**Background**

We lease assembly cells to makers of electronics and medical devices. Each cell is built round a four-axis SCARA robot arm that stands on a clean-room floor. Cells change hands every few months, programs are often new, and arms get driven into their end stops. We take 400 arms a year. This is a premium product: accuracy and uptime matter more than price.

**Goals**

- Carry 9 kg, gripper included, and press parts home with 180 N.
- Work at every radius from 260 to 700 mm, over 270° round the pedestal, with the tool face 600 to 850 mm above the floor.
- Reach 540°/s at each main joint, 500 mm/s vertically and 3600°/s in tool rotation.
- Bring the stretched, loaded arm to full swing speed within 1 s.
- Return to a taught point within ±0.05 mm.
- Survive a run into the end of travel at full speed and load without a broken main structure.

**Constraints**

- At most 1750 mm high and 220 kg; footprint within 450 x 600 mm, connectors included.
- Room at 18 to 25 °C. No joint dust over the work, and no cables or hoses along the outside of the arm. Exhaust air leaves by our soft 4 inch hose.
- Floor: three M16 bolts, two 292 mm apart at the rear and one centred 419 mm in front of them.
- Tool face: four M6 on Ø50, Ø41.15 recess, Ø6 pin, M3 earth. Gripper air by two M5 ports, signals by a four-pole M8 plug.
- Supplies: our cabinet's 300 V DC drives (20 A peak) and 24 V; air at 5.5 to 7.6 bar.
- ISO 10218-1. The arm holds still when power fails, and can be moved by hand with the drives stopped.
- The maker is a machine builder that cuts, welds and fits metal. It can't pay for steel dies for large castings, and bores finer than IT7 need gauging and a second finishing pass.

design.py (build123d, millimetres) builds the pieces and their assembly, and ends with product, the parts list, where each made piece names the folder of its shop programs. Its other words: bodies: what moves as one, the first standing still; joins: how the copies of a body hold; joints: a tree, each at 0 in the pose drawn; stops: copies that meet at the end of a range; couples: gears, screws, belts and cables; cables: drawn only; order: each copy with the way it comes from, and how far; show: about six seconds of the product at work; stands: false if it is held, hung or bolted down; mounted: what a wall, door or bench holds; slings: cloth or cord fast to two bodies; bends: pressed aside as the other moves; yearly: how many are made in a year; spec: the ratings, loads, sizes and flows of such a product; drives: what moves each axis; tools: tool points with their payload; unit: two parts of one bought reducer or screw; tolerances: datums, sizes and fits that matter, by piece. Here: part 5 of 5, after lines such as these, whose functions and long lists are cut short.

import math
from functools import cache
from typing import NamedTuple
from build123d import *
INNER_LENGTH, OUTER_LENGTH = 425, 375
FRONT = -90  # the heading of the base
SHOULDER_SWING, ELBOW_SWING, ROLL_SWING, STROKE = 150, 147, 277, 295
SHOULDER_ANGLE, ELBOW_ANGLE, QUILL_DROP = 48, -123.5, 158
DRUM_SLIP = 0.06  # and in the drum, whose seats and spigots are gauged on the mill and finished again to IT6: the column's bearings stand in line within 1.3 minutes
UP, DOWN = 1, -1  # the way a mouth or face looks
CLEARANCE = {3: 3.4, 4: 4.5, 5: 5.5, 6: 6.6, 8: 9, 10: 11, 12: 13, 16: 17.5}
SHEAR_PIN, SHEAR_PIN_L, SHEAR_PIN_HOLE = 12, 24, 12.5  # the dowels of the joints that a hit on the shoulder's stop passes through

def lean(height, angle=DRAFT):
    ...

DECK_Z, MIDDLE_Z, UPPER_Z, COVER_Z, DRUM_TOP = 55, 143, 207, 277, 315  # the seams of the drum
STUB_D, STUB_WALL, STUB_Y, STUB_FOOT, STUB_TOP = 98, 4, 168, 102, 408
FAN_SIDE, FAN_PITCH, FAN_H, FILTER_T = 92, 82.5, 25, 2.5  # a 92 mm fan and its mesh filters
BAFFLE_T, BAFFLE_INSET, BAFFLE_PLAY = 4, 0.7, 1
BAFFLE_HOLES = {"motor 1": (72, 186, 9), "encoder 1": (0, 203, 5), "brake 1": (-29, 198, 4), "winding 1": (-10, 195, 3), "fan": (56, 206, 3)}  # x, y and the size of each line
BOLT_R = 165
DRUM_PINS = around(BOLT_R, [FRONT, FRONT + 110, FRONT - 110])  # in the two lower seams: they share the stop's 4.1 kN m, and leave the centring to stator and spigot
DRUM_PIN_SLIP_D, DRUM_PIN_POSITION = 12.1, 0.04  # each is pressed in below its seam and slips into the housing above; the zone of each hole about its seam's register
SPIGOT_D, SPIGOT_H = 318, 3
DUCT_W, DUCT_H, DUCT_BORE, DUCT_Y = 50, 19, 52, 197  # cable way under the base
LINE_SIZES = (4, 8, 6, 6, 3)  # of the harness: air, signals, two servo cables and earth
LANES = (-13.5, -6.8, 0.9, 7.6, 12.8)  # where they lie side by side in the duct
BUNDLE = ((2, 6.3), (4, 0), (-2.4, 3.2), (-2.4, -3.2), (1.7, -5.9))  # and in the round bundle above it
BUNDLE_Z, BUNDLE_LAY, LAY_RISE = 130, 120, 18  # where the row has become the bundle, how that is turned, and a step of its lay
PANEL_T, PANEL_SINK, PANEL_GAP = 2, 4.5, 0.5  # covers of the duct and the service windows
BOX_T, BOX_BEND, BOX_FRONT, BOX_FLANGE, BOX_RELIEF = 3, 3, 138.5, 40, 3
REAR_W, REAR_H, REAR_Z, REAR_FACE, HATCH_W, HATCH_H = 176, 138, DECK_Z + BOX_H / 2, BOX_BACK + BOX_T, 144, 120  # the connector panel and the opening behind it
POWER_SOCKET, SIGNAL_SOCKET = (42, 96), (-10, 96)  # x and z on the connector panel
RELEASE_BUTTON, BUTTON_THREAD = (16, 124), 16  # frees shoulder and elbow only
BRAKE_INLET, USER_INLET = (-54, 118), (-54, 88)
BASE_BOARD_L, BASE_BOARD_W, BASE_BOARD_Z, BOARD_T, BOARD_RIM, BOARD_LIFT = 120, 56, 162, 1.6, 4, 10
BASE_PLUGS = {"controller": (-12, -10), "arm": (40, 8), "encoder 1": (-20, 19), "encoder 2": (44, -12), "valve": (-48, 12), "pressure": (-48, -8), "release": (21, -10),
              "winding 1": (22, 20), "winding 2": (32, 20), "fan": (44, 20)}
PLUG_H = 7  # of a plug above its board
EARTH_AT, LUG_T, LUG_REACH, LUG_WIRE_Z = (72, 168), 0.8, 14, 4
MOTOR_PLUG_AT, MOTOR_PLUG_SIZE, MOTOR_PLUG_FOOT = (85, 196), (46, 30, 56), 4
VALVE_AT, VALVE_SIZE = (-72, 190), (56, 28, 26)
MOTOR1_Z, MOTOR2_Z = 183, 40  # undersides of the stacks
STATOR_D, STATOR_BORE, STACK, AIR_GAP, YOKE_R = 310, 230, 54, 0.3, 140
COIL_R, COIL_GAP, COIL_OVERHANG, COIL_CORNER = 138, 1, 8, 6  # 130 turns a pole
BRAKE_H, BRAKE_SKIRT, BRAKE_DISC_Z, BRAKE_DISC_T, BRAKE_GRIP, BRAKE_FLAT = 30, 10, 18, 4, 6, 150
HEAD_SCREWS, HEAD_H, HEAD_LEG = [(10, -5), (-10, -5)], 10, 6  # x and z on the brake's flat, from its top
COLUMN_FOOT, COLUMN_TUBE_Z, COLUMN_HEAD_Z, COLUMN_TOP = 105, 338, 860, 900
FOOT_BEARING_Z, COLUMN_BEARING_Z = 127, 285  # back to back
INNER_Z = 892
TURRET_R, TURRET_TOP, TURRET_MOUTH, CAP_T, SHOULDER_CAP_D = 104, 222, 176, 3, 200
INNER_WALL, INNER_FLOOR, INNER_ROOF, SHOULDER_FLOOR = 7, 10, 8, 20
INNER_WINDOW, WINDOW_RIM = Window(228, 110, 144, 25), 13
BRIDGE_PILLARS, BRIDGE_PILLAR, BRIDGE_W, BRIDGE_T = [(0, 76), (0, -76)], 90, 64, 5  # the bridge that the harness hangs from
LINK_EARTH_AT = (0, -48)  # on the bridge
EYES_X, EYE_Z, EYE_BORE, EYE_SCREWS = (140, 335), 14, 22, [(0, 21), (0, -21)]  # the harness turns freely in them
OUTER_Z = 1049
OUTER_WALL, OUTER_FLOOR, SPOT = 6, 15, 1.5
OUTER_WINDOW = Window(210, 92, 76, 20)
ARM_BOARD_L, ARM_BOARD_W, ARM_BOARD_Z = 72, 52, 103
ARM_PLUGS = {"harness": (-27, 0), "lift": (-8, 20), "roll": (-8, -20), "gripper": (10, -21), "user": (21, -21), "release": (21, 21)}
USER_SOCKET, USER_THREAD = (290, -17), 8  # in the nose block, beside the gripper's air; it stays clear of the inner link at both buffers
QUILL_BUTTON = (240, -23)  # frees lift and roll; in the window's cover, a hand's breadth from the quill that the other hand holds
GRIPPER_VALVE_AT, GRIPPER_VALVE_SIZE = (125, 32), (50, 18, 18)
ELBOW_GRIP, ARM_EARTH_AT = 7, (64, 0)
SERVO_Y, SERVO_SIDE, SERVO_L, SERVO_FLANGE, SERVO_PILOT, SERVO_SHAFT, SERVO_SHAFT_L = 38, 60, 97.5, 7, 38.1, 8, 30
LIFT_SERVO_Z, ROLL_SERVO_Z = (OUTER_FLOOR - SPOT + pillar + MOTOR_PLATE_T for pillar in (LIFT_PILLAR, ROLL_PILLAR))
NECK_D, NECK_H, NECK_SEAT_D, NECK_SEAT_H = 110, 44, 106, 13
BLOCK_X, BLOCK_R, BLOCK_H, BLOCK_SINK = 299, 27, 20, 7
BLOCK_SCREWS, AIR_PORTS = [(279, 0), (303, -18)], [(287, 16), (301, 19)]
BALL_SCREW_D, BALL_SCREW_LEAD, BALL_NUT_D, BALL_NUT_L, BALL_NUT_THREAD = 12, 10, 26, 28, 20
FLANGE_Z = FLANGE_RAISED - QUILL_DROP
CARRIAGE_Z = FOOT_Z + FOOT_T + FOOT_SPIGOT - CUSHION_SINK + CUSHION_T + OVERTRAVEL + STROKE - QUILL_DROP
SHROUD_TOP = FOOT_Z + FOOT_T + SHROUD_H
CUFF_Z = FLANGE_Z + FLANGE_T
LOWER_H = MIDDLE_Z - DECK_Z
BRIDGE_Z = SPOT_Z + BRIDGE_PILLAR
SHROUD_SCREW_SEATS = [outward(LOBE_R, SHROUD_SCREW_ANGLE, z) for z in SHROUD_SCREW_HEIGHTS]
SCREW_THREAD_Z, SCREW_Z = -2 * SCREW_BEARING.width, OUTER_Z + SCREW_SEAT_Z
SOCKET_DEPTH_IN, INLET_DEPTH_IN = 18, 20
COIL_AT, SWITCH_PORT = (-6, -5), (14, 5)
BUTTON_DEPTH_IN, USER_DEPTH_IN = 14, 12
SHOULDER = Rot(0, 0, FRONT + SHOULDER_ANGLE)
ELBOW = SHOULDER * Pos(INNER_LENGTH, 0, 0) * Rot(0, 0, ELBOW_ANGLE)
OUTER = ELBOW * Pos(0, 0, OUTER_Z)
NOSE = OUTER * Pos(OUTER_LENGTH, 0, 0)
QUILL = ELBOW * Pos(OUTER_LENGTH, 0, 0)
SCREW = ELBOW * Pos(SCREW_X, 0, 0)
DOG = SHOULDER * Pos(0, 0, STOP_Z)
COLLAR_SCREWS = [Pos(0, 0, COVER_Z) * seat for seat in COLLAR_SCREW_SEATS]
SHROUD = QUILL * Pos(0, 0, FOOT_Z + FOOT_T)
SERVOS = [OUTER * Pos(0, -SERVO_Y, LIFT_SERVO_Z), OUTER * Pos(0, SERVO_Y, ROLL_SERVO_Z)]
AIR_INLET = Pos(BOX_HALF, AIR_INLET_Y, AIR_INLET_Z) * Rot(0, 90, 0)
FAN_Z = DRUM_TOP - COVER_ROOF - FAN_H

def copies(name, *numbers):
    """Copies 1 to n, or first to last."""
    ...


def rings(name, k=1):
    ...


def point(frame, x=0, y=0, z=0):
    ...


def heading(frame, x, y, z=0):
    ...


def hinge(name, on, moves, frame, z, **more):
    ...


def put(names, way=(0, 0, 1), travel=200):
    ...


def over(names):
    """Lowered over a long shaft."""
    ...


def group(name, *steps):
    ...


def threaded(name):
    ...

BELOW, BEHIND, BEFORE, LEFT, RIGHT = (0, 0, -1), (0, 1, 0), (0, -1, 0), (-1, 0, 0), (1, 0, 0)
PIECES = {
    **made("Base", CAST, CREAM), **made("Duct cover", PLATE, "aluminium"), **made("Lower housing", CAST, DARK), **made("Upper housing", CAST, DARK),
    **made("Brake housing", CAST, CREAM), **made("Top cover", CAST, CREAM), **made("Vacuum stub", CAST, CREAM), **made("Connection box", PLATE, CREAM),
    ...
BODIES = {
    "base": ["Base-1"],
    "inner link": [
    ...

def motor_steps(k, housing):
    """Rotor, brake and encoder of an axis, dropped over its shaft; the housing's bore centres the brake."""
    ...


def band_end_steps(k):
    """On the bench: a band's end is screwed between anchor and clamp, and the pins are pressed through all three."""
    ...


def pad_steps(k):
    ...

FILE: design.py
def servo_steps(k, name):
    return [group(name, put(f"Motor plate-{k}"), put([f"Servo case-{k}", f"Servo shaft-{k}"]), put(copies("Servo screw", 4 * k - 3, 4 * k)), put(f"Pinion-{k}", BELOW),
                  put(f"Set screw-{k}", heading(OUTER, 1, 0))), put(f"@{name}")]


ORDER = [
    # the pedestal, from the bottom up; each outer ring goes into its warmed seat on the bench, and each inner ring slides on
    put("Base-1"), put("Duct cover-1", BELOW), put(copies("Panel screw", 6), BELOW), put(copies("Shear pin", 3)), put("Stator-2"),
    group("inner shaft", put("Shaft tube-1"), put("Shaft end-1", BELOW), put("Shaft end-2"), put("Dowel-1", BELOW), put("Dowel-2"), put("Rotor hub-1", BELOW), put(copies("Hub screw", 6), BELOW),
          put(rings("Shaft bearing", 1), BELOW)),
    put("@inner shaft"), *motor_steps(2, "Lower housing-1"), put(copies("Shear pin", 4, 6)),
    group("column", put("Column tube-1"), put("Column hub-1", BELOW), put("Column head-1"), put(copies("Shear pin", 7, 9)), put(copies("Dog pin", 2), BELOW),
          put("Dog liner-1", BELOW), put("Stop dog-1", BELOW), put("Dog screw-1", heading(DOG, 0, 1)), *pad_steps(1), *pad_steps(2),
          group("upper housing", put("Upper housing-1"), put(rings("Foot bearing"), BELOW)), put("@upper housing", BELOW), put("Foot locknut-1", BELOW)),
    over("@column"), put(copies("Tie screw", 6)), over("Stator-1"), put(rings("Head bearing")),
    group("valve", put("Brake valve-1"), put("Pressure switch-1")), put("@valve"), put(copies("Valve screw", 2)), put("Earth lug-1"), put("Earth screw-1"),
    put("Motor plug-1"), put(copies("Plug screw", 2)), put("Cable clamp-1"), put(copies("Clamp screw", 2)),
    group("box", put("Connection box-1"), {"put": copies("Filter nut", 4), "path": [[-10, 0, 0], [0, -200, 0]]}, put("Inlet filter-1", RIGHT), put(copies("Filter screw", 4), RIGHT),
          put(copies("Clinch nut", 2), BELOW, 10), put(copies("Rear nut", 4), BEFORE, 10), put("Gland-1", LEFT), put("Gland nut-1", RIGHT, 20)),
    put("@box"), put(copies("Box screw", 2)), *motor_steps(1, "Brake housing-1"), put("Air baffle-1"), over("Preload shim-1"),
    group("top cover", put("Top cover-1"), put(rings("Column bearing")), put("Stub filter-1"), put("Vacuum stub-1"), put("Fan-1", BELOW), put(copies("Stub screw", 4), BELOW)),
    over("@top cover"), put(copies("Cover screw", 8)), over("Column nut-1"), group("collar", put("Collar ring-1"), put("Column seal-1", BELOW)), over("@collar"),
    *[put(f"Collar screw-{k}", heading(seat, 0, 0, 1), 20) for k, seat in enumerate(COLLAR_SCREWS, 1)],
    # the inner link, the elbow and the bands
    put("Wave spring-1"), put("Inner link-1"), put(copies("Link screw", 8)),
    *[{"put": [f"Harness eye-{k}"], "path": [[0, 0, 3], heading(SHOULDER, INNER_WINDOW.x - x, 0), [0, 0, -60]]} for k, x in enumerate(EYES_X, 1)], put(copies("Eye screw", 4), BELOW),
    put("Shoulder pulley-1"), put(copies("Pulley screw", 6)),
    group("elbow", put("Elbow cartridge-1"), put(rings("Shaft bearing", 3)), put("Elbow shaft-1"), put("Elbow spacer-1", BELOW), put(rings("Shaft bearing", 2), BELOW),
          put("Dowel-4", BELOW), put("Dowel-5"), put("Band pulley-1", BELOW), put(copies("Drum screw", 6), BELOW), put("Dowel-3", BELOW)),
    put("@elbow"), put(copies("Cartridge screw", 8)),
    # each band, with its anchors on, is fed in by the window; one anchor slides into a pulley, by the turret or the hatch, and its drum then slides over the other
    group("bands", put("Steel band-1"), *[step for k in range(1, 5) for step in band_end_steps(k)]), threaded("@bands"),
    put("Elbow drum-1", BELOW), put(copies("Drum screw", 7, 12), BELOW), put("Band tensioner-1"), put(copies("Tensioner washer", 6)), put(copies("Tensioner screw", 6)),
    put(copies("Bridge pillar", 2)), group("bridge", put("Harness bridge-1"), put("Bridge grommet-1"), put("Earth lug-2"), put("Earth lug-3"), put("Earth screw-2")),
    put("@bridge"), put(copies("Bridge screw", 2)),
    put("Inner link cover-1", BELOW), put(copies("Panel screw", 7, 12), BELOW), put("Shoulder cap-1"), put(copies("Cap screw", 4)),
    put("Elbow hatch-1", BELOW), put(copies("Hatch screw", 4), BELOW), put("Roof plug-1"),
    put(copies("Buffer core", 2)), put(copies("Core screw", 2), BELOW), put(copies("Buffer pad", 2)), put(["Lifting eye-1", "Buffer screw-1"]),
    # the outer link, built on a bench as far as its elbow screws allow
    group("outer link", put("Outer link-1"), put(copies("Foot dowel", 2)), put(copies("Post", 4)), put("Arm board-1", BELOW), put(copies("Board screw", 5, 8), BELOW),
          put(rings("Steady bearing"), BELOW),
          {"put": ["Gripper valve-1"], "path": [[0, 0, 3], heading(OUTER, OUTER_WINDOW.x - GRIPPER_VALVE_AT[0], -GRIPPER_VALVE_AT[1]), [0, 0, -60]]}, put(copies("Gripper valve screw", 2), BELOW),
          threaded("Lift belt-1"), threaded("Roll belt-1"),  # laid in before quill and screw pass through them
          group("spline", put("Neck-1"), put(["Spline ring-1", "Spline nut-1", "Quill-1"], BELOW), put(copies("Spline screw", 6), BELOW),
                put("Wheel hub-1"), put("Roll wheel-1"), put(copies("Wheel screw", 6))),
          put("@spline", BELOW, 450), put(copies("Neck screw", 4), BELOW),
          group("screw", put(["Ball screw-1", "Ball nut-1"]), put("Bearing retainer-1", BELOW), put(rings("Screw bearing", 1), BELOW), put(rings("Screw bearing", 2), BELOW),
                put("Screw locknut-1", BELOW), put("Pinion-3", BELOW), put("Set screw-3", heading(OUTER, 1, 0), 10)),
          over("@screw"), over(copies("Retainer screw", 4)),
          group("foot", put("Shroud foot-1"), put("Guide bush-1"), put("Guide rod-1"), put("Rod screw-1", BELOW), over("Cushion-1")),
          over("@foot"), over(copies("Foot screw", 4)), over(copies("Rim screw", 3)),
          group("carriage", put("Carriage-1"), put("Rod bush-1"), put(rings("Carriage bearing", 1)), put(rings("Carriage bearing", 2)), put("Carriage plate-1"), put(copies("Carriage screw", 4))),
          over("@carriage"), over("Carriage spacer-1"), over("Quill locknut-1"), put(rings("Tip bearing")),
          group("nose block", put("Nose block-1"), put(copies("Air fitting", 2)), put(copies("Air fitting", 3, 4), BELOW), put("User socket-1", BELOW)), put("@nose block", BELOW), put(copies("Block screw", 2), BELOW)),
    put("@outer link"), put(copies("Elbow screw", 6)), put("Harness grommet-1"), put("Earth lug-4"), put("Earth screw-3"), put(copies("Short pillar", 3)), put(copies("Long pillar", 3)),
    *servo_steps(1, "lift servo"), put(copies("Plate screw", 3)), *servo_steps(2, "roll servo"), put(copies("Plate screw", 4, 6)),
    # flange, bellows and covers
    put("Key-1", heading(OUTER, 1, 0), 15),
    group("flange", put("Cuff ring-1"), put(rings("Cuff bearing"), BELOW), put("Tool flange-1", BELOW), put("Bellows-1")), put("@flange", BELOW, 320), put("Quill locknut-2", BELOW),
    {"put": ["Bellows clamp-1"], "in_place": "opened"},
    over("Quill shroud-1"), put(copies("Shroud screw", 2), heading(SHROUD * SHROUD_SCREW_SEATS[0], 0, 0, 1), 20),
    group("cap", put("Shroud cap-1"), put(["Cushion-2", "Tip cup-1"], BELOW)), put("@cap"), put("Rod screw-2"),
    put("Elbow cap-1"), put(copies("Cap screw", 5, 8)),
    group("cover", put("Outer link cover-1"), put("Release button-2", BELOW), put("Button nut-2")),
    put("@cover", BELOW, 60), put(copies("Panel screw", 13, 18), BELOW, 60),
    group("panel", put("Connector panel-1"), put(copies("Standoff", 4), BEHIND), put(["Power socket-1", "Signal socket-1", "Brake inlet-1", "Tool air inlet-1", "Release button-1"], BEHIND),
          put([*copies("Socket nut", 2), *copies("Inlet nut", 2), "Button nut-1"], BEFORE), put("Base board-1", BEFORE), put(copies("Board screw", 4), BEFORE)),
    put("@panel", BEHIND), put(copies("Rear screw", 4), BEHIND),
]


def cable(d, finish, *legs):
    """A cable along corners, each bent to BEND diameters; a leg is a body, its frame, and corners in that frame. A corner's fourth number is a thicker line that it lies beside."""
    path = [(body, Vector(point(frame, *corner[:3])), max((d, *corner[3:]))) for body, frame, *listed in legs for corner in listed]
    ways = [(b[1] - a[1]).normalized() for a, b in zip(path, path[1:])]
    through = [(*path[0][:2], ways[0])]
    for (body, corner, size), before, after in zip(path[1:], ways, ways[1:]):
        angle = before.get_angle(after)
        reach = lean(BEND * size, angle / 2)
        through += [(body, corner - before * reach, before), (body, corner + after * reach, after)] if angle > 25 else [(body, corner, (before + after).normalized())]
    through.append((*path[-1][:2], ways[-1]))
    return {"d": d, "finish": finish, "through": [[body, [round(v, 2) for v in at], [round(v, 3) for v in way]] for body, at, way in through]}


def in_base(*listed):
    return ("base", Location(), *listed)


def in_arm(*listed):
    return ("outer link", OUTER, *listed)


def base_plug(name, y):
    """From y on, straight into a plug of the base board."""
    x, z = BASE_PLUGS[name]
    return [(x, y, BASE_BOARD_Z + z), (x, REAR_FACE - BOARD_LIFT - BOARD_T - PLUG_H, BASE_BOARD_Z + z)]


def arm_plug(name, z, beside=0):
    """From z on, straight up into a plug of the arm board."""
    x, y = ARM_PLUGS[name]
    return [(OUTER_WINDOW.x + x + beside, -y, height) for height in (z, ARM_BOARD_Z - BOARD_T - PLUG_H)]


def from_socket(socket, x, z, y):
    """Out of a socket's pins, beside its middle, as far as y."""
    return [(socket[0] + x, REAR_FACE - SOCKET_DEPTH_IN, socket[1] + z), (socket[0] + x, y, socket[1] + z)]


def from_inlet(inlet, y):
    return [(inlet[0], REAR_FACE - INLET_DEPTH_IN, inlet[1]), (inlet[0], y, inlet[1])]


def in_link(*listed):
    return ("inner link", SHOULDER, *listed)


def service_loop(plug, y, *listed):
    """Along the corners, and at y over to a plug of the base board: slack to draw the connector panel out by 100."""
    return [*listed, *base_plug(plug, y)]


def through_baffle(name, *heights):
    return [(*BAFFLE_HOLES[name][:2], z) for z in heights]


def in_bundle(k):
    """The corners of line k along the bundle's way through the inner link; the elbow's twist spreads evenly over them."""
    route, side, listed = [Vector(corner) for corner in BUNDLE_WAY], Vector(*BUNDLE[k]), []
    ways = [(b - a).normalized() for a, b in zip(route, route[1:])]
    for corner, before, after in zip(route[1:], ways, ways[1:]):
        side, mitre = side.rotate(Axis((0, 0, 0), before), ELBOW_ANGLE / len(ways)), before + after
        listed.append((*(corner + side - before * (side.dot(mitre) / before.dot(mitre))), max(LINE_SIZES)))
        side = side.rotate(Axis((0, 0, 0), before.cross(after)), before.get_angle(after))
    return listed


def to_bridge(k, box):
    """Line k of the harness from the box, under the base and up the inner shaft, through the bridge's grommet."""
    lane, steps = LANES[k], 6
    lay = (FRONT + SHOULDER_ANGLE - BUNDLE_LAY) / steps
    laid = [tuple(Vector(*BUNDLE[k], BUNDLE_Z + n * LAY_RISE).rotate(Axis.Z, BUNDLE_LAY + n * lay)) for n in range(steps + 1)]
    return [in_base(*box, (lane, DUCT_Y, DECK_Z), (lane, DUCT_Y, 11), (lane, -8, 11), (lane, -8, 50), (lane, laid[0][1], 90), *laid),
            in_link((*BUNDLE[k], COLUMN_HEAD_Z), (*BUNDLE[k], BRIDGE_TOP))]


def harness(k, finish, box, *arm):
    """A line that goes on through the inner link, up the elbow shaft, and through the grommet into the outer link."""
    return cable(LINE_SIZES[k], finish, *to_bridge(k, box), in_link(*in_bundle(k)), in_arm((*BUNDLE[k], 0), *arm))


def from_motor_plug(k, z):
    return [(PLUG_SIDE, DUCT_Y, z), (LANES[k], DUCT_Y, z)]


def to_servo(k, side, z, socket_z):
    """Out between the servos, and back into the power socket of one."""
    return [(*BUNDLE[k], z), (75, 0, z), (75, side * SERVO_Y, socket_z), (SERVO_SOCKET_X, side * SERVO_Y, socket_z)]


def to_port(port, y, run):
    """From the gripper valve along the floor, below and beside both belts, to a fitting of the nose block."""
    (x, to_y), end = port, GRIPPER_VALVE_AT[0] + GRIPPER_VALVE_SIZE[0] / 2
    return in_arm((end, y, GRIPPER_PORT_Z), (end + 15, y, GRIPPER_PORT_Z), (end + 45, run, OUTER_FLOOR + 3), (x - 40, run, OUTER_FLOOR + 3), (x - 14, to_y + 15, 31), (*port, 31), (*port, 16))


BEND, BRIDGE_TOP, LINK_RUN, ARCH_TOP = 3.2, INNER_Z + BRIDGE_Z + BRIDGE_T, INNER_Z + INNER_FLOOR + EYE_Z, INNER_Z + TURRET_TOP - 22
# The harness is torsion cable for 360 degrees a metre. It is gripped in the box and on the two axes only, and is untwisted when the arm is straight: it has 0.98 m for the shoulder's 150 degrees,
# and from the bridge over an arch, through the two eyes and a slack bow between them, 0.8 m for the elbow's 147.
BUNDLE_WAY = [(0, 0, BRIDGE_TOP), (0, 0, ARCH_TOP), (85, 0, ARCH_TOP), (85, 0, LINK_RUN), (EYES_X[0] + 25, 0, LINK_RUN), (sum(EYES_X) / 2, 70, LINK_RUN), (EYES_X[1] - 25, 0, LINK_RUN),
              (INNER_LENGTH, 0, LINK_RUN), (INNER_LENGTH, 0, OUTER_Z)]
POWER, SIGNAL, AIR, EARTH = "#d9641e rubber", "#4a4d50 rubber", "#2a7da3 plastic", "#8fb21c plastic"
WINDING_Y, BRAKE_PORT, HEAD_Y, SERVO_SOCKET_X = COIL_R - 0.5, (-22, BRAKE_FLAT), BRAKE_FLAT + HEAD_LEG, SERVO_SIDE / 2 + 12
LEAD_Z, PORT_Z, HEAD_Z, FAN_LEAD_Z = STACK + BRAKE_SKIRT / 2, STACK + (BRAKE_SKIRT + BRAKE_H) / 2, STACK + BRAKE_H + HEAD_H / 2, FAN_Z + FAN_H / 2
VALVE_TOP, VALVE_END, GRIPPER_PORT_Z = DECK_Z + VALVE_SIZE[2], VALVE_AT[0] + VALVE_SIZE[0] / 2, OUTER_FLOOR + GRIPPER_VALVE_SIZE[2] / 2
COIL, SWITCH = ((VALVE_AT[0] + x, VALVE_AT[1] + y) for x, y in (COIL_AT, SWITCH_PORT))
PLUG_SIDE, PLUG_FRONT, PLUG_TOP = MOTOR_PLUG_AT[0] - MOTOR_PLUG_SIZE[0] / 2, MOTOR_PLUG_AT[1] - MOTOR_PLUG_SIZE[1] / 2, DECK_Z + MOTOR_PLUG_SIZE[2]
DECK_LUG_Z, BRIDGE_LUG_Z, ARM_LUG_Z, LUG_Y = DECK_Z + LUG_WIRE_Z, BRIDGE_TOP + LUG_WIRE_Z, OUTER_FLOOR - SPOT + LUG_WIRE_Z, LINK_EARTH_AT[1]
FAN_LEAD = [(FAN_SIDE / 2 - 1, BAFFLE_HOLES["fan"][1], FAN_LEAD_Z), *service_loop("fan", 229, *through_baffle("fan", FAN_LEAD_Z, 135), (80, 229, 135))]  # plus, minus and signal

# The controller and its amplifiers stand in a cabinet of their own, with the mains fuses; the contactors of its two stop channels, in series, cut the amplifiers and the brake rail.
# Rails: 300 V DC link, pulsed by the amplifiers, through the Power socket (23 A a pole) and the Motor plug; through the Signal socket, 24 V 1.5 A (0.8 A, and 0.7 A more while
#   both Release buttons are held), fused at 2 A on the base board, and the brake rail, 24 V 0.7 A, fused at 1.5 A; 5 V 0.5 A from a step-down module on each board;
#   air at 5.5 to 7.6 bar through the Brake inlet and the Tool air inlet.
# In the cell, a battery of 3.4 Ah backs the 24 V but not the brake rail, and a tank of 5 litres behind a non-return valve backs the Brake inlet:
#   the Release buttons work without mains or air.
# Earth: from the Power socket to its own shell and the panel, and by the Motor plug to Earth lugs on bare metal in the base, the inner link and the outer link.
# Ring motors 1 and 2 (6 A rated, 20 A peak): the two large amplifiers, by six sleeved cores of 1.5 mm2 each from the Motor plug.
# Lift and roll servos (6 A peak): the dual amplifier, by a 4 x 0.75 mm2 cable each from the Motor plug through the harness.
# Every brake coil lies between the brake rail and a MOSFET, and either of them stops it. To move the arm by hand, a Release button feeds both from the 24 V by its two poles;
#   diodes keep it to its own brakes. The one on the connector panel (J7 of the base board) frees shoulder and elbow, and the lift stays held;
#   the one under the outer link (J6 of the arm board) frees lift and roll, for someone who holds the quill.
# The Fan (24 V, 0.21 A) runs whenever the 24 V is on: J10 of the base board. Its locked-rotor signal and the thermostats of both windings (J8 and J9, which open at 130 C)
#   go by J1 to the controller, which then stops the robot.
# Ring brakes 1 and 2: a 4 mm tube each from the Brake valve, whose coil (85 mA) Q1 of the base board switches; the Pressure switch reports to its input J6.
# Encoders 1 and 2 (5 V, 100 mA): J2 and J3 of the base board, then J1 to the Signal socket.
# Servo encoders (5 V, serial, absolute over all turns, so that lift and roll need no homing) and servo brakes (24 V, 0.3 A): J2 and J3 of the arm board, Q1 and Q2 switch the brakes;
#   the Gripper valve (42 mA): J4 and Q3; the User socket, with 24 V and two signals: J5; all of them by the harness's signal cable to J4 of the base board.
# The last two lines are the hoses outside the arm
CABLES = [
    cable(11, POWER, in_base(*from_socket(POWER_SOCKET, -10, 4, 198), (POWER_SOCKET[0] - 10, 198, 196), (103, 198, 196), (103, 198, PLUG_TOP))),
    cable(9, POWER, in_base(*through_baffle("motor 1", PLUG_TOP, MOTOR1_Z + LEAD_Z), (12, 186, MOTOR1_Z + LEAD_Z), (12, WINDING_Y, MOTOR1_Z + LEAD_Z))),
    cable(9, POWER, in_base((PLUG_SIDE, 186, MOTOR2_Z + LEAD_Z), (12, 186, MOTOR2_Z + LEAD_Z), (12, WINDING_Y, MOTOR2_Z + LEAD_Z))),
    cable(4, EARTH, in_base((101, PLUG_FRONT, 95), (101, EARTH_AT[1], 95), (101, EARTH_AT[1], DECK_LUG_Z), (EARTH_AT[0] + LUG_REACH, EARTH_AT[1], DECK_LUG_Z))),
    cable(8, SIGNAL, in_base(*from_socket(SIGNAL_SOCKET, -2, 0, 212), *base_plug("controller", 212))),
    cable(4, SIGNAL, in_base((RELEASE_BUTTON[0], REAR_FACE - BUTTON_DEPTH_IN, RELEASE_BUTTON[1]), (RELEASE_BUTTON[0], 222, RELEASE_BUTTON[1]), *base_plug("release", 222))),
    cable(5, SIGNAL, in_base((0, HEAD_Y, MOTOR1_Z + HEAD_Z), *service_loop("encoder 1", 188, *through_baffle("encoder 1", MOTOR1_Z + HEAD_Z, 191), (-52, 229, 191), (-52, 188, 181)))),
    cable(5, SIGNAL, in_base((0, HEAD_Y, MOTOR2_Z + HEAD_Z), *service_loop("encoder 2", 184, (0, 191, MOTOR2_Z + HEAD_Z), (-2, 191, 189), (44, 184, 189)))),
    cable(3, SIGNAL, in_base((-10, WINDING_Y, MOTOR1_Z + LEAD_Z), *service_loop("winding 1", 222, *through_baffle("winding 1", MOTOR1_Z + LEAD_Z, 141), (41, 222, 141)))),
    cable(3, SIGNAL, in_base((-5, WINDING_Y, MOTOR2_Z + LEAD_Z), *service_loop("winding 2", 213, (-5, 185, MOTOR2_Z + LEAD_Z), (-5, 185, 204), (45, 213, 204)))),
    *[cable(1.2, SIGNAL, in_base(*[(x + k, y - k, z + k, 3) for x, y, z in FAN_LEAD])) for k in (-1, 0, 1)],
    cable(3, SIGNAL, in_base((*COIL, VALVE_TOP + 26), *service_loop("valve", 229, (*COIL, 180), (-106, 200, 180), (-106, 229, 174)))),
    cable(3, SIGNAL, in_base((*SWITCH, VALVE_TOP + 26), *service_loop("pressure", 223, (*SWITCH, 196), (-38, 226, 196)))),
    cable(6, AIR, in_base(*from_inlet(BRAKE_INLET, 216), (-58, 218, 197), (-100, 204, 197), (COIL[0] - 2, 199.5, VALVE_TOP + 30), (COIL[0] - 2, 199.5, VALVE_TOP))),
    cable(4, AIR, in_base((VALVE_END, 198, 75), *through_baffle("brake 1", 75, UPPER_Z, UPPER_Z + 2 * BAFFLE_T), (BRAKE_PORT[0], 188, MOTOR1_Z + PORT_Z), (*BRAKE_PORT, MOTOR1_Z + PORT_Z))),
    cable(4, AIR, in_base((VALVE_END, 183, 72), (BRAKE_PORT[0], 183, 72), (BRAKE_PORT[0], 183, MOTOR2_Z + PORT_Z), (*BRAKE_PORT, MOTOR2_Z + PORT_Z))),
    harness(0, AIR, [*from_inlet(USER_INLET, 222), (-38, 216, 140), (LANES[0], DUCT_Y, 140)],
            (*BUNDLE[0], 31), (52, 3, 31), (80, GRIPPER_VALVE_AT[1], GRIPPER_PORT_Z), (GRIPPER_VALVE_AT[0] - GRIPPER_VALVE_SIZE[0] / 2, GRIPPER_VALVE_AT[1], GRIPPER_PORT_Z)),
    harness(1, SIGNAL, service_loop("arm", 213, (LANES[1], DUCT_Y, 114), (97, 225, 71), (91, 213, 170))[::-1], (*BUNDLE[1], 68), *arm_plug("harness", 68)),
    harness(2, POWER, from_motor_plug(2, 96), *to_servo(2, 1, 80, ROLL_SERVO_Z + 36)),
    harness(3, POWER, from_motor_plug(3, 88), *to_servo(3, -1, 104, LIFT_SERVO_Z + 21)),
    cable(3, EARTH, *to_bridge(4, from_motor_plug(4, 79)),
          in_link((*BUNDLE[4], BRIDGE_LUG_Z + 30), (-34, LUG_Y, BRIDGE_LUG_Z + 30), (-34, LUG_Y, BRIDGE_LUG_Z), (-LUG_REACH, LUG_Y, BRIDGE_LUG_Z))),
    cable(3, EARTH, in_link((LUG_REACH, LUG_Y, BRIDGE_LUG_Z + LUG_T), (28, LUG_Y, BRIDGE_LUG_Z + LUG_T), (28, -10, ARCH_TOP), *in_bundle(4)[1:]),
          in_arm((*BUNDLE[4], 0), (*BUNDLE[4], 39), (34, -4, 39), (36, 0, ARM_LUG_Z), (ARM_EARTH_AT[0] - LUG_REACH, 0, ARM_LUG_Z))),
    cable(5, SIGNAL, in_arm((SERVO_SOCKET_X, -SERVO_Y, LIFT_SERVO_Z + 36), (100, -SERVO_Y, LIFT_SERVO_Z + 36), (160, -ARM_PLUGS["lift"][1], 72), *arm_plug("lift", 72))),
    cable(5, SIGNAL, in_arm((SERVO_SOCKET_X, SERVO_Y, ROLL_SERVO_Z + 20), (100, SERVO_Y, ROLL_SERVO_Z + 20), (160, -ARM_PLUGS["roll"][1], 72), *arm_plug("roll", 72))),
    *[cable(1.6, SIGNAL, in_arm((140, 29 + side, OUTER_FLOOR + GRIPPER_VALVE_SIZE[2]), (140, 29 + side, 64 + side), (200, 29 + side, 64 + side),
                                *arm_plug("gripper", 66 + side, -side))) for side in (1, -1)],
    cable(4, SIGNAL, in_arm((*USER_SOCKET, USER_DEPTH_IN - BLOCK_H), (*USER_SOCKET, 17), (300, -36, 29), (300, -36, 76), *arm_plug("user", 76))),
    cable(4, SIGNAL, in_arm((*QUILL_BUTTON, PANEL_SINK - PANEL_T + BUTTON_DEPTH_IN), (QUILL_BUTTON[0], -30, 46), (284, -34, 46), (284, -34, 76), *arm_plug("release", 76))),
    cable(4, AIR, to_port(AIR_PORTS[0], 28, 44)), cable(4, AIR, to_port(AIR_PORTS[1], 36, 49)),
    cable(4, AIR, in_arm((*AIR_PORTS[0], -BLOCK_H - 16), (*AIR_PORTS[0], -52), (318, -70, -46), (410, -66, -30), (450, -56, -110), (466, -50, -200), (440, -64, -270))),  # to the tool
    cable(6, AIR, in_base((BRAKE_INLET[0], REAR_FACE - 2, BRAKE_INLET[1]), (BRAKE_INLET[0], 292, BRAKE_INLET[1]), (20, 296, 112), (150, 296, 105), (250, 275, 135), (292, 240, 225),
                          (258, 205, 315), (195, 190, 400), (120, 185, 455), (40, 185, 475))),  # the air supply
]


def pinned_seams(register_d, register_z, *seams):
    """The drawing of a piece of the drum: its pin holes are placed from its first joint face and its register. seams: each face's height, and the way it looks."""
    holes = [[round(x, 3), round(y, 3), z - way * SHEAR_PIN_HOLE / 2] for z, way in seams for x, y in DRUM_PINS]
    face, register = [BOLT_R, CLEARANCE[8], seams[0][0]], [register_d / 2, 0, register_z]
    return {"datums": [face, register, holes[0]], "features": [{"at": at, "size": "H7", "position": DRUM_PIN_POSITION} for at in holes]}


product = {
    "name": "SCARA robot",
    "yearly": 400,
    "pieces": PIECES,
    "bodies": BODIES,

    "joins": [
        ["Column tube-1", "Column hub-1", "weld"], ["Column tube-1", "Column head-1", "weld"],  # TIG, the tube's seams ground flush
        ["Stop dog-1", "Dog liner-1", "clamp"], ["Dog liner-1", "Column hub-1", "clamp"], *[[pin, "Column hub-1", "press"] for pin in copies("Dog pin", 2)],
        *[[end, "Shaft tube-1", "weld"] for end in copies("Shaft end", 2)],  # TIG
        *[[part, "Connection box-1", "press"] for part in copies("Clinch nut", 2) + copies("Rear nut", 4) + copies("Filter nut", 4)],
        *[[part, "Connector panel-1", "press"] for part in copies("Standoff", 4)],
        ["Shaft bearing outer-1", "Rotor hub-1", "press"], ["Foot bearing outer-1", "Upper housing-1", "press"], ["Column bearing outer-1", "Top cover-1", "press"],
        ["Column seal-1", "Collar ring-1", "press"], *[[ring, "Elbow cartridge-1", "press"] for ring in copies("Shaft bearing outer", 2, 3)],
        ["Shaft bearing inner-1", "Base-1", "glue"], ["Steady bearing inner-1", "Ball screw-1", "glue"], ["Tip bearing inner-1", "Ball screw-1", "glue"],  # retaining compound
        ["Cuff bearing inner-1", "Tool flange-1", "glue"], ["Cuff bearing outer-1", "Cuff ring-1", "glue"],  # retaining compound
        ["Guide bush-1", "Shroud foot-1", "press"], ["Rod bush-1", "Carriage-1", "press"],
        *[[f"Dowel-{k}", seat, "press"] for k, seat in enumerate(["Shaft end-1", "Shaft end-2", "Band pulley-1", "Elbow shaft-1", "Elbow shaft-1"], 1)],
        *[[pin, seat, "press"] for k, seat in enumerate(["Base-1", "Lower housing-1", "Column head-1"], 1) for pin in copies("Shear pin", 3 * k - 2, 3 * k)],
        *[[pin, f"Band anchor-{k}", "press"] for k in range(1, 5) for pin in copies("Band pin", 2 * k - 1, 2 * k)], *[[pin, "Outer link-1", "press"] for pin in copies("Foot dowel", 2)],
        *[[f"Buffer pad-{k}", f"Buffer core-{k}", "glue"] for k in (1, 2)],
        ["Cushion-1", "Shroud foot-1", "glue"], ["Cushion-2", "Shroud cap-1", "glue"], ["Tip cup-1", "Shroud cap-1", "glue"], ["Air baffle-1", "Connection box-1", "glue"],
        ["Bellows clamp-1", "Bellows-1", "clamp"], ["Bellows-1", "Neck-1", "clamp"],
        ["Bellows-1", "Cuff ring-1", "snap"], ["Harness grommet-1", "Outer link-1", "snap"], ["Bridge grommet-1", "Harness bridge-1", "snap"],  # a bead behind a lip
    ],
    "joints": [
        hinge("shoulder", "base", "inner link", SHOULDER, COLUMN_BEARING_Z, range=[-SHOULDER_SWING - SHOULDER_ANGLE, SHOULDER_SWING - SHOULDER_ANGLE]),
        hinge("elbow", "inner link", "outer link", ELBOW, OUTER_Z, range=[-ELBOW_SWING - ELBOW_ANGLE, ELBOW_SWING - ELBOW_ANGLE]),
        {"name": "lift", "type": "slide", "on": "outer link", "moves": "carriage", "at": point(QUILL, z=CARRIAGE_Z), "axis": [0, 0, 1], "range": [QUILL_DROP - STROKE, QUILL_DROP]},
        hinge("roll", "carriage", "quill", QUILL, CARRIAGE_Z, range=[-ROLL_SWING, ROLL_SWING]),
        hinge("inner shaft", "inner link", "inner shaft", SHOULDER, COLUMN_TOP),
        hinge("lift motor", "outer link", "lift motor", SERVOS[0], 0),
        hinge("ball screw", "outer link", "ball screw", SCREW, SCREW_Z),
        hinge("roll motor", "outer link", "roll motor", SERVOS[1], 0),
        hinge("spline nut", "outer link", "spline nut", NOSE, -NECK_H),
        hinge("cuff", "quill", "cuff", QUILL, CUFF_Z),
    ],
    "stops": [  # the controller ends the stroke 1 before each cushion
        {"joint": "lift", "at": QUILL_DROP - STROKE, "between": ["Carriage-1", "Cushion-1"]}, {"joint": "lift", "at": QUILL_DROP, "between": ["Carriage-1", "Cushion-2"]}],
    "couples": [
        {"follows": "inner shaft", "drive": "elbow", "between": ["Shoulder pulley-1", "Band pulley-1"], "belt": "Steel band-1"},
        {"follows": "ball screw", "drive": "lift", "ratio": -360 / BALL_SCREW_LEAD, "between": ["Ball screw-1", "Ball nut-1"], "unit": True},
        {"follows": "lift motor", "drive": "ball screw", "between": ["Pinion-1", "Pinion-3"], "belt": "Lift belt-1"},
        {"follows": "spline nut", "drive": "roll", "ratio": 1, "between": ["Spline nut-1", "Quill-1"], "unit": True},
        {"follows": "roll motor", "drive": "spline nut", "between": ["Pinion-2", "Roll wheel-1"], "belt": "Roll belt-1"},
    ],
    "drives": [
        {"joint": "shoulder", "by": ["Stator-1", "Rotor-1"], "rated": 90, "peak": 200, "speed": 540, "brake": True},
        {"joint": "elbow", "by": ["Stator-2", "Rotor-2"], "rated": 90, "peak": 200, "speed": 540, "brake": True, "with": "shoulder"},
        {"joint": "lift", "by": ["Servo case-1", "Servo shaft-1"], "rated": 340, "peak": 1000, "speed": 500, "brake": True},
        {"joint": "roll", "by": ["Servo case-2", "Servo shaft-2"], "rated": 3, "peak": 10, "speed": 3600, "brake": True},
    ],
    "tools": [{"on": "Tool flange-1", "at": point(QUILL, z=FLANGE_Z), "payload_kg": 9}],
    "slings": [["Bellows-1", "outer link", "cuff"]],  # it folds between 120 and 415 long
    "bends": [["Steel band-1", part] for part in copies("Band pin", 8) + copies("Band screw", 4)],  # the pinned ends wind the bands on and off the drums
    "tolerances": {
        "Base": pinned_seams(STATOR_D, (MOTOR2_Z + DECK_Z) / 2, (DECK_Z, UP)),
        "Lower housing": pinned_seams(STATOR_D, LOWER_H / 2, (0, DOWN), (LOWER_H, UP)),
        "Upper housing": pinned_seams(STATOR_D - DRUM_SLIP, -SPIGOT_H / 2, (0, DOWN)),
    },
    "cables": CABLES,
    "order": ORDER,
    "show": [
        {"move": {"lift": 140}, "seconds": 0.5},
        {"move": {"shoulder": 20, "elbow": 85, "roll": 90, "cuff": -90}, "seconds": 1},
        {"move": {"lift": -120}, "seconds": 0.6},
        {"move": {"lift": 140}, "seconds": 0.6},
        {"move": {"shoulder": -140, "elbow": 190, "roll": -200, "cuff": 200}, "seconds": 1.5},
        {"move": {"lift": -120}, "seconds": 0.6},
        {"move": {"lift": 140}, "seconds": 0.6},
        {"move": {"shoulder": 0, "elbow": 0, "roll": 0, "cuff": 0}, "seconds": 1.2},
        {"move": {"lift": 0}, "seconds": 0.4},
    ],
    "stands": False,
    "mounted": ["Base-1"],  # by three M16 bolts, which belong to the site
    "spec": {
        "grams": 180000,
        "size": [None, None, SHROUD_TOP + CAP_T],
        "mates": [["Tool flange-1", "PCD 50"], ["Nose block-1", "M5"]],
        "loads": [{"on": "Tool flange-1", "newtons": 180, "way": [0, 0, 1], "at": point(QUILL, z=FLANGE_Z)}],
        "flows": [{"of": "air", "bar": 7.6, "in": point(OUTER, *port, 12), "out": point(OUTER, *port, -BLOCK_H - 12), "bore": 2} for port in AIR_PORTS]
                 + [{"of": "air", "bar": 0.001, "in": point(AIR_INLET, z=-BOX_T / 2), "out": [0, STUB_Y, STUB_TOP - 1]}],  # the motors' cooling
    },
}
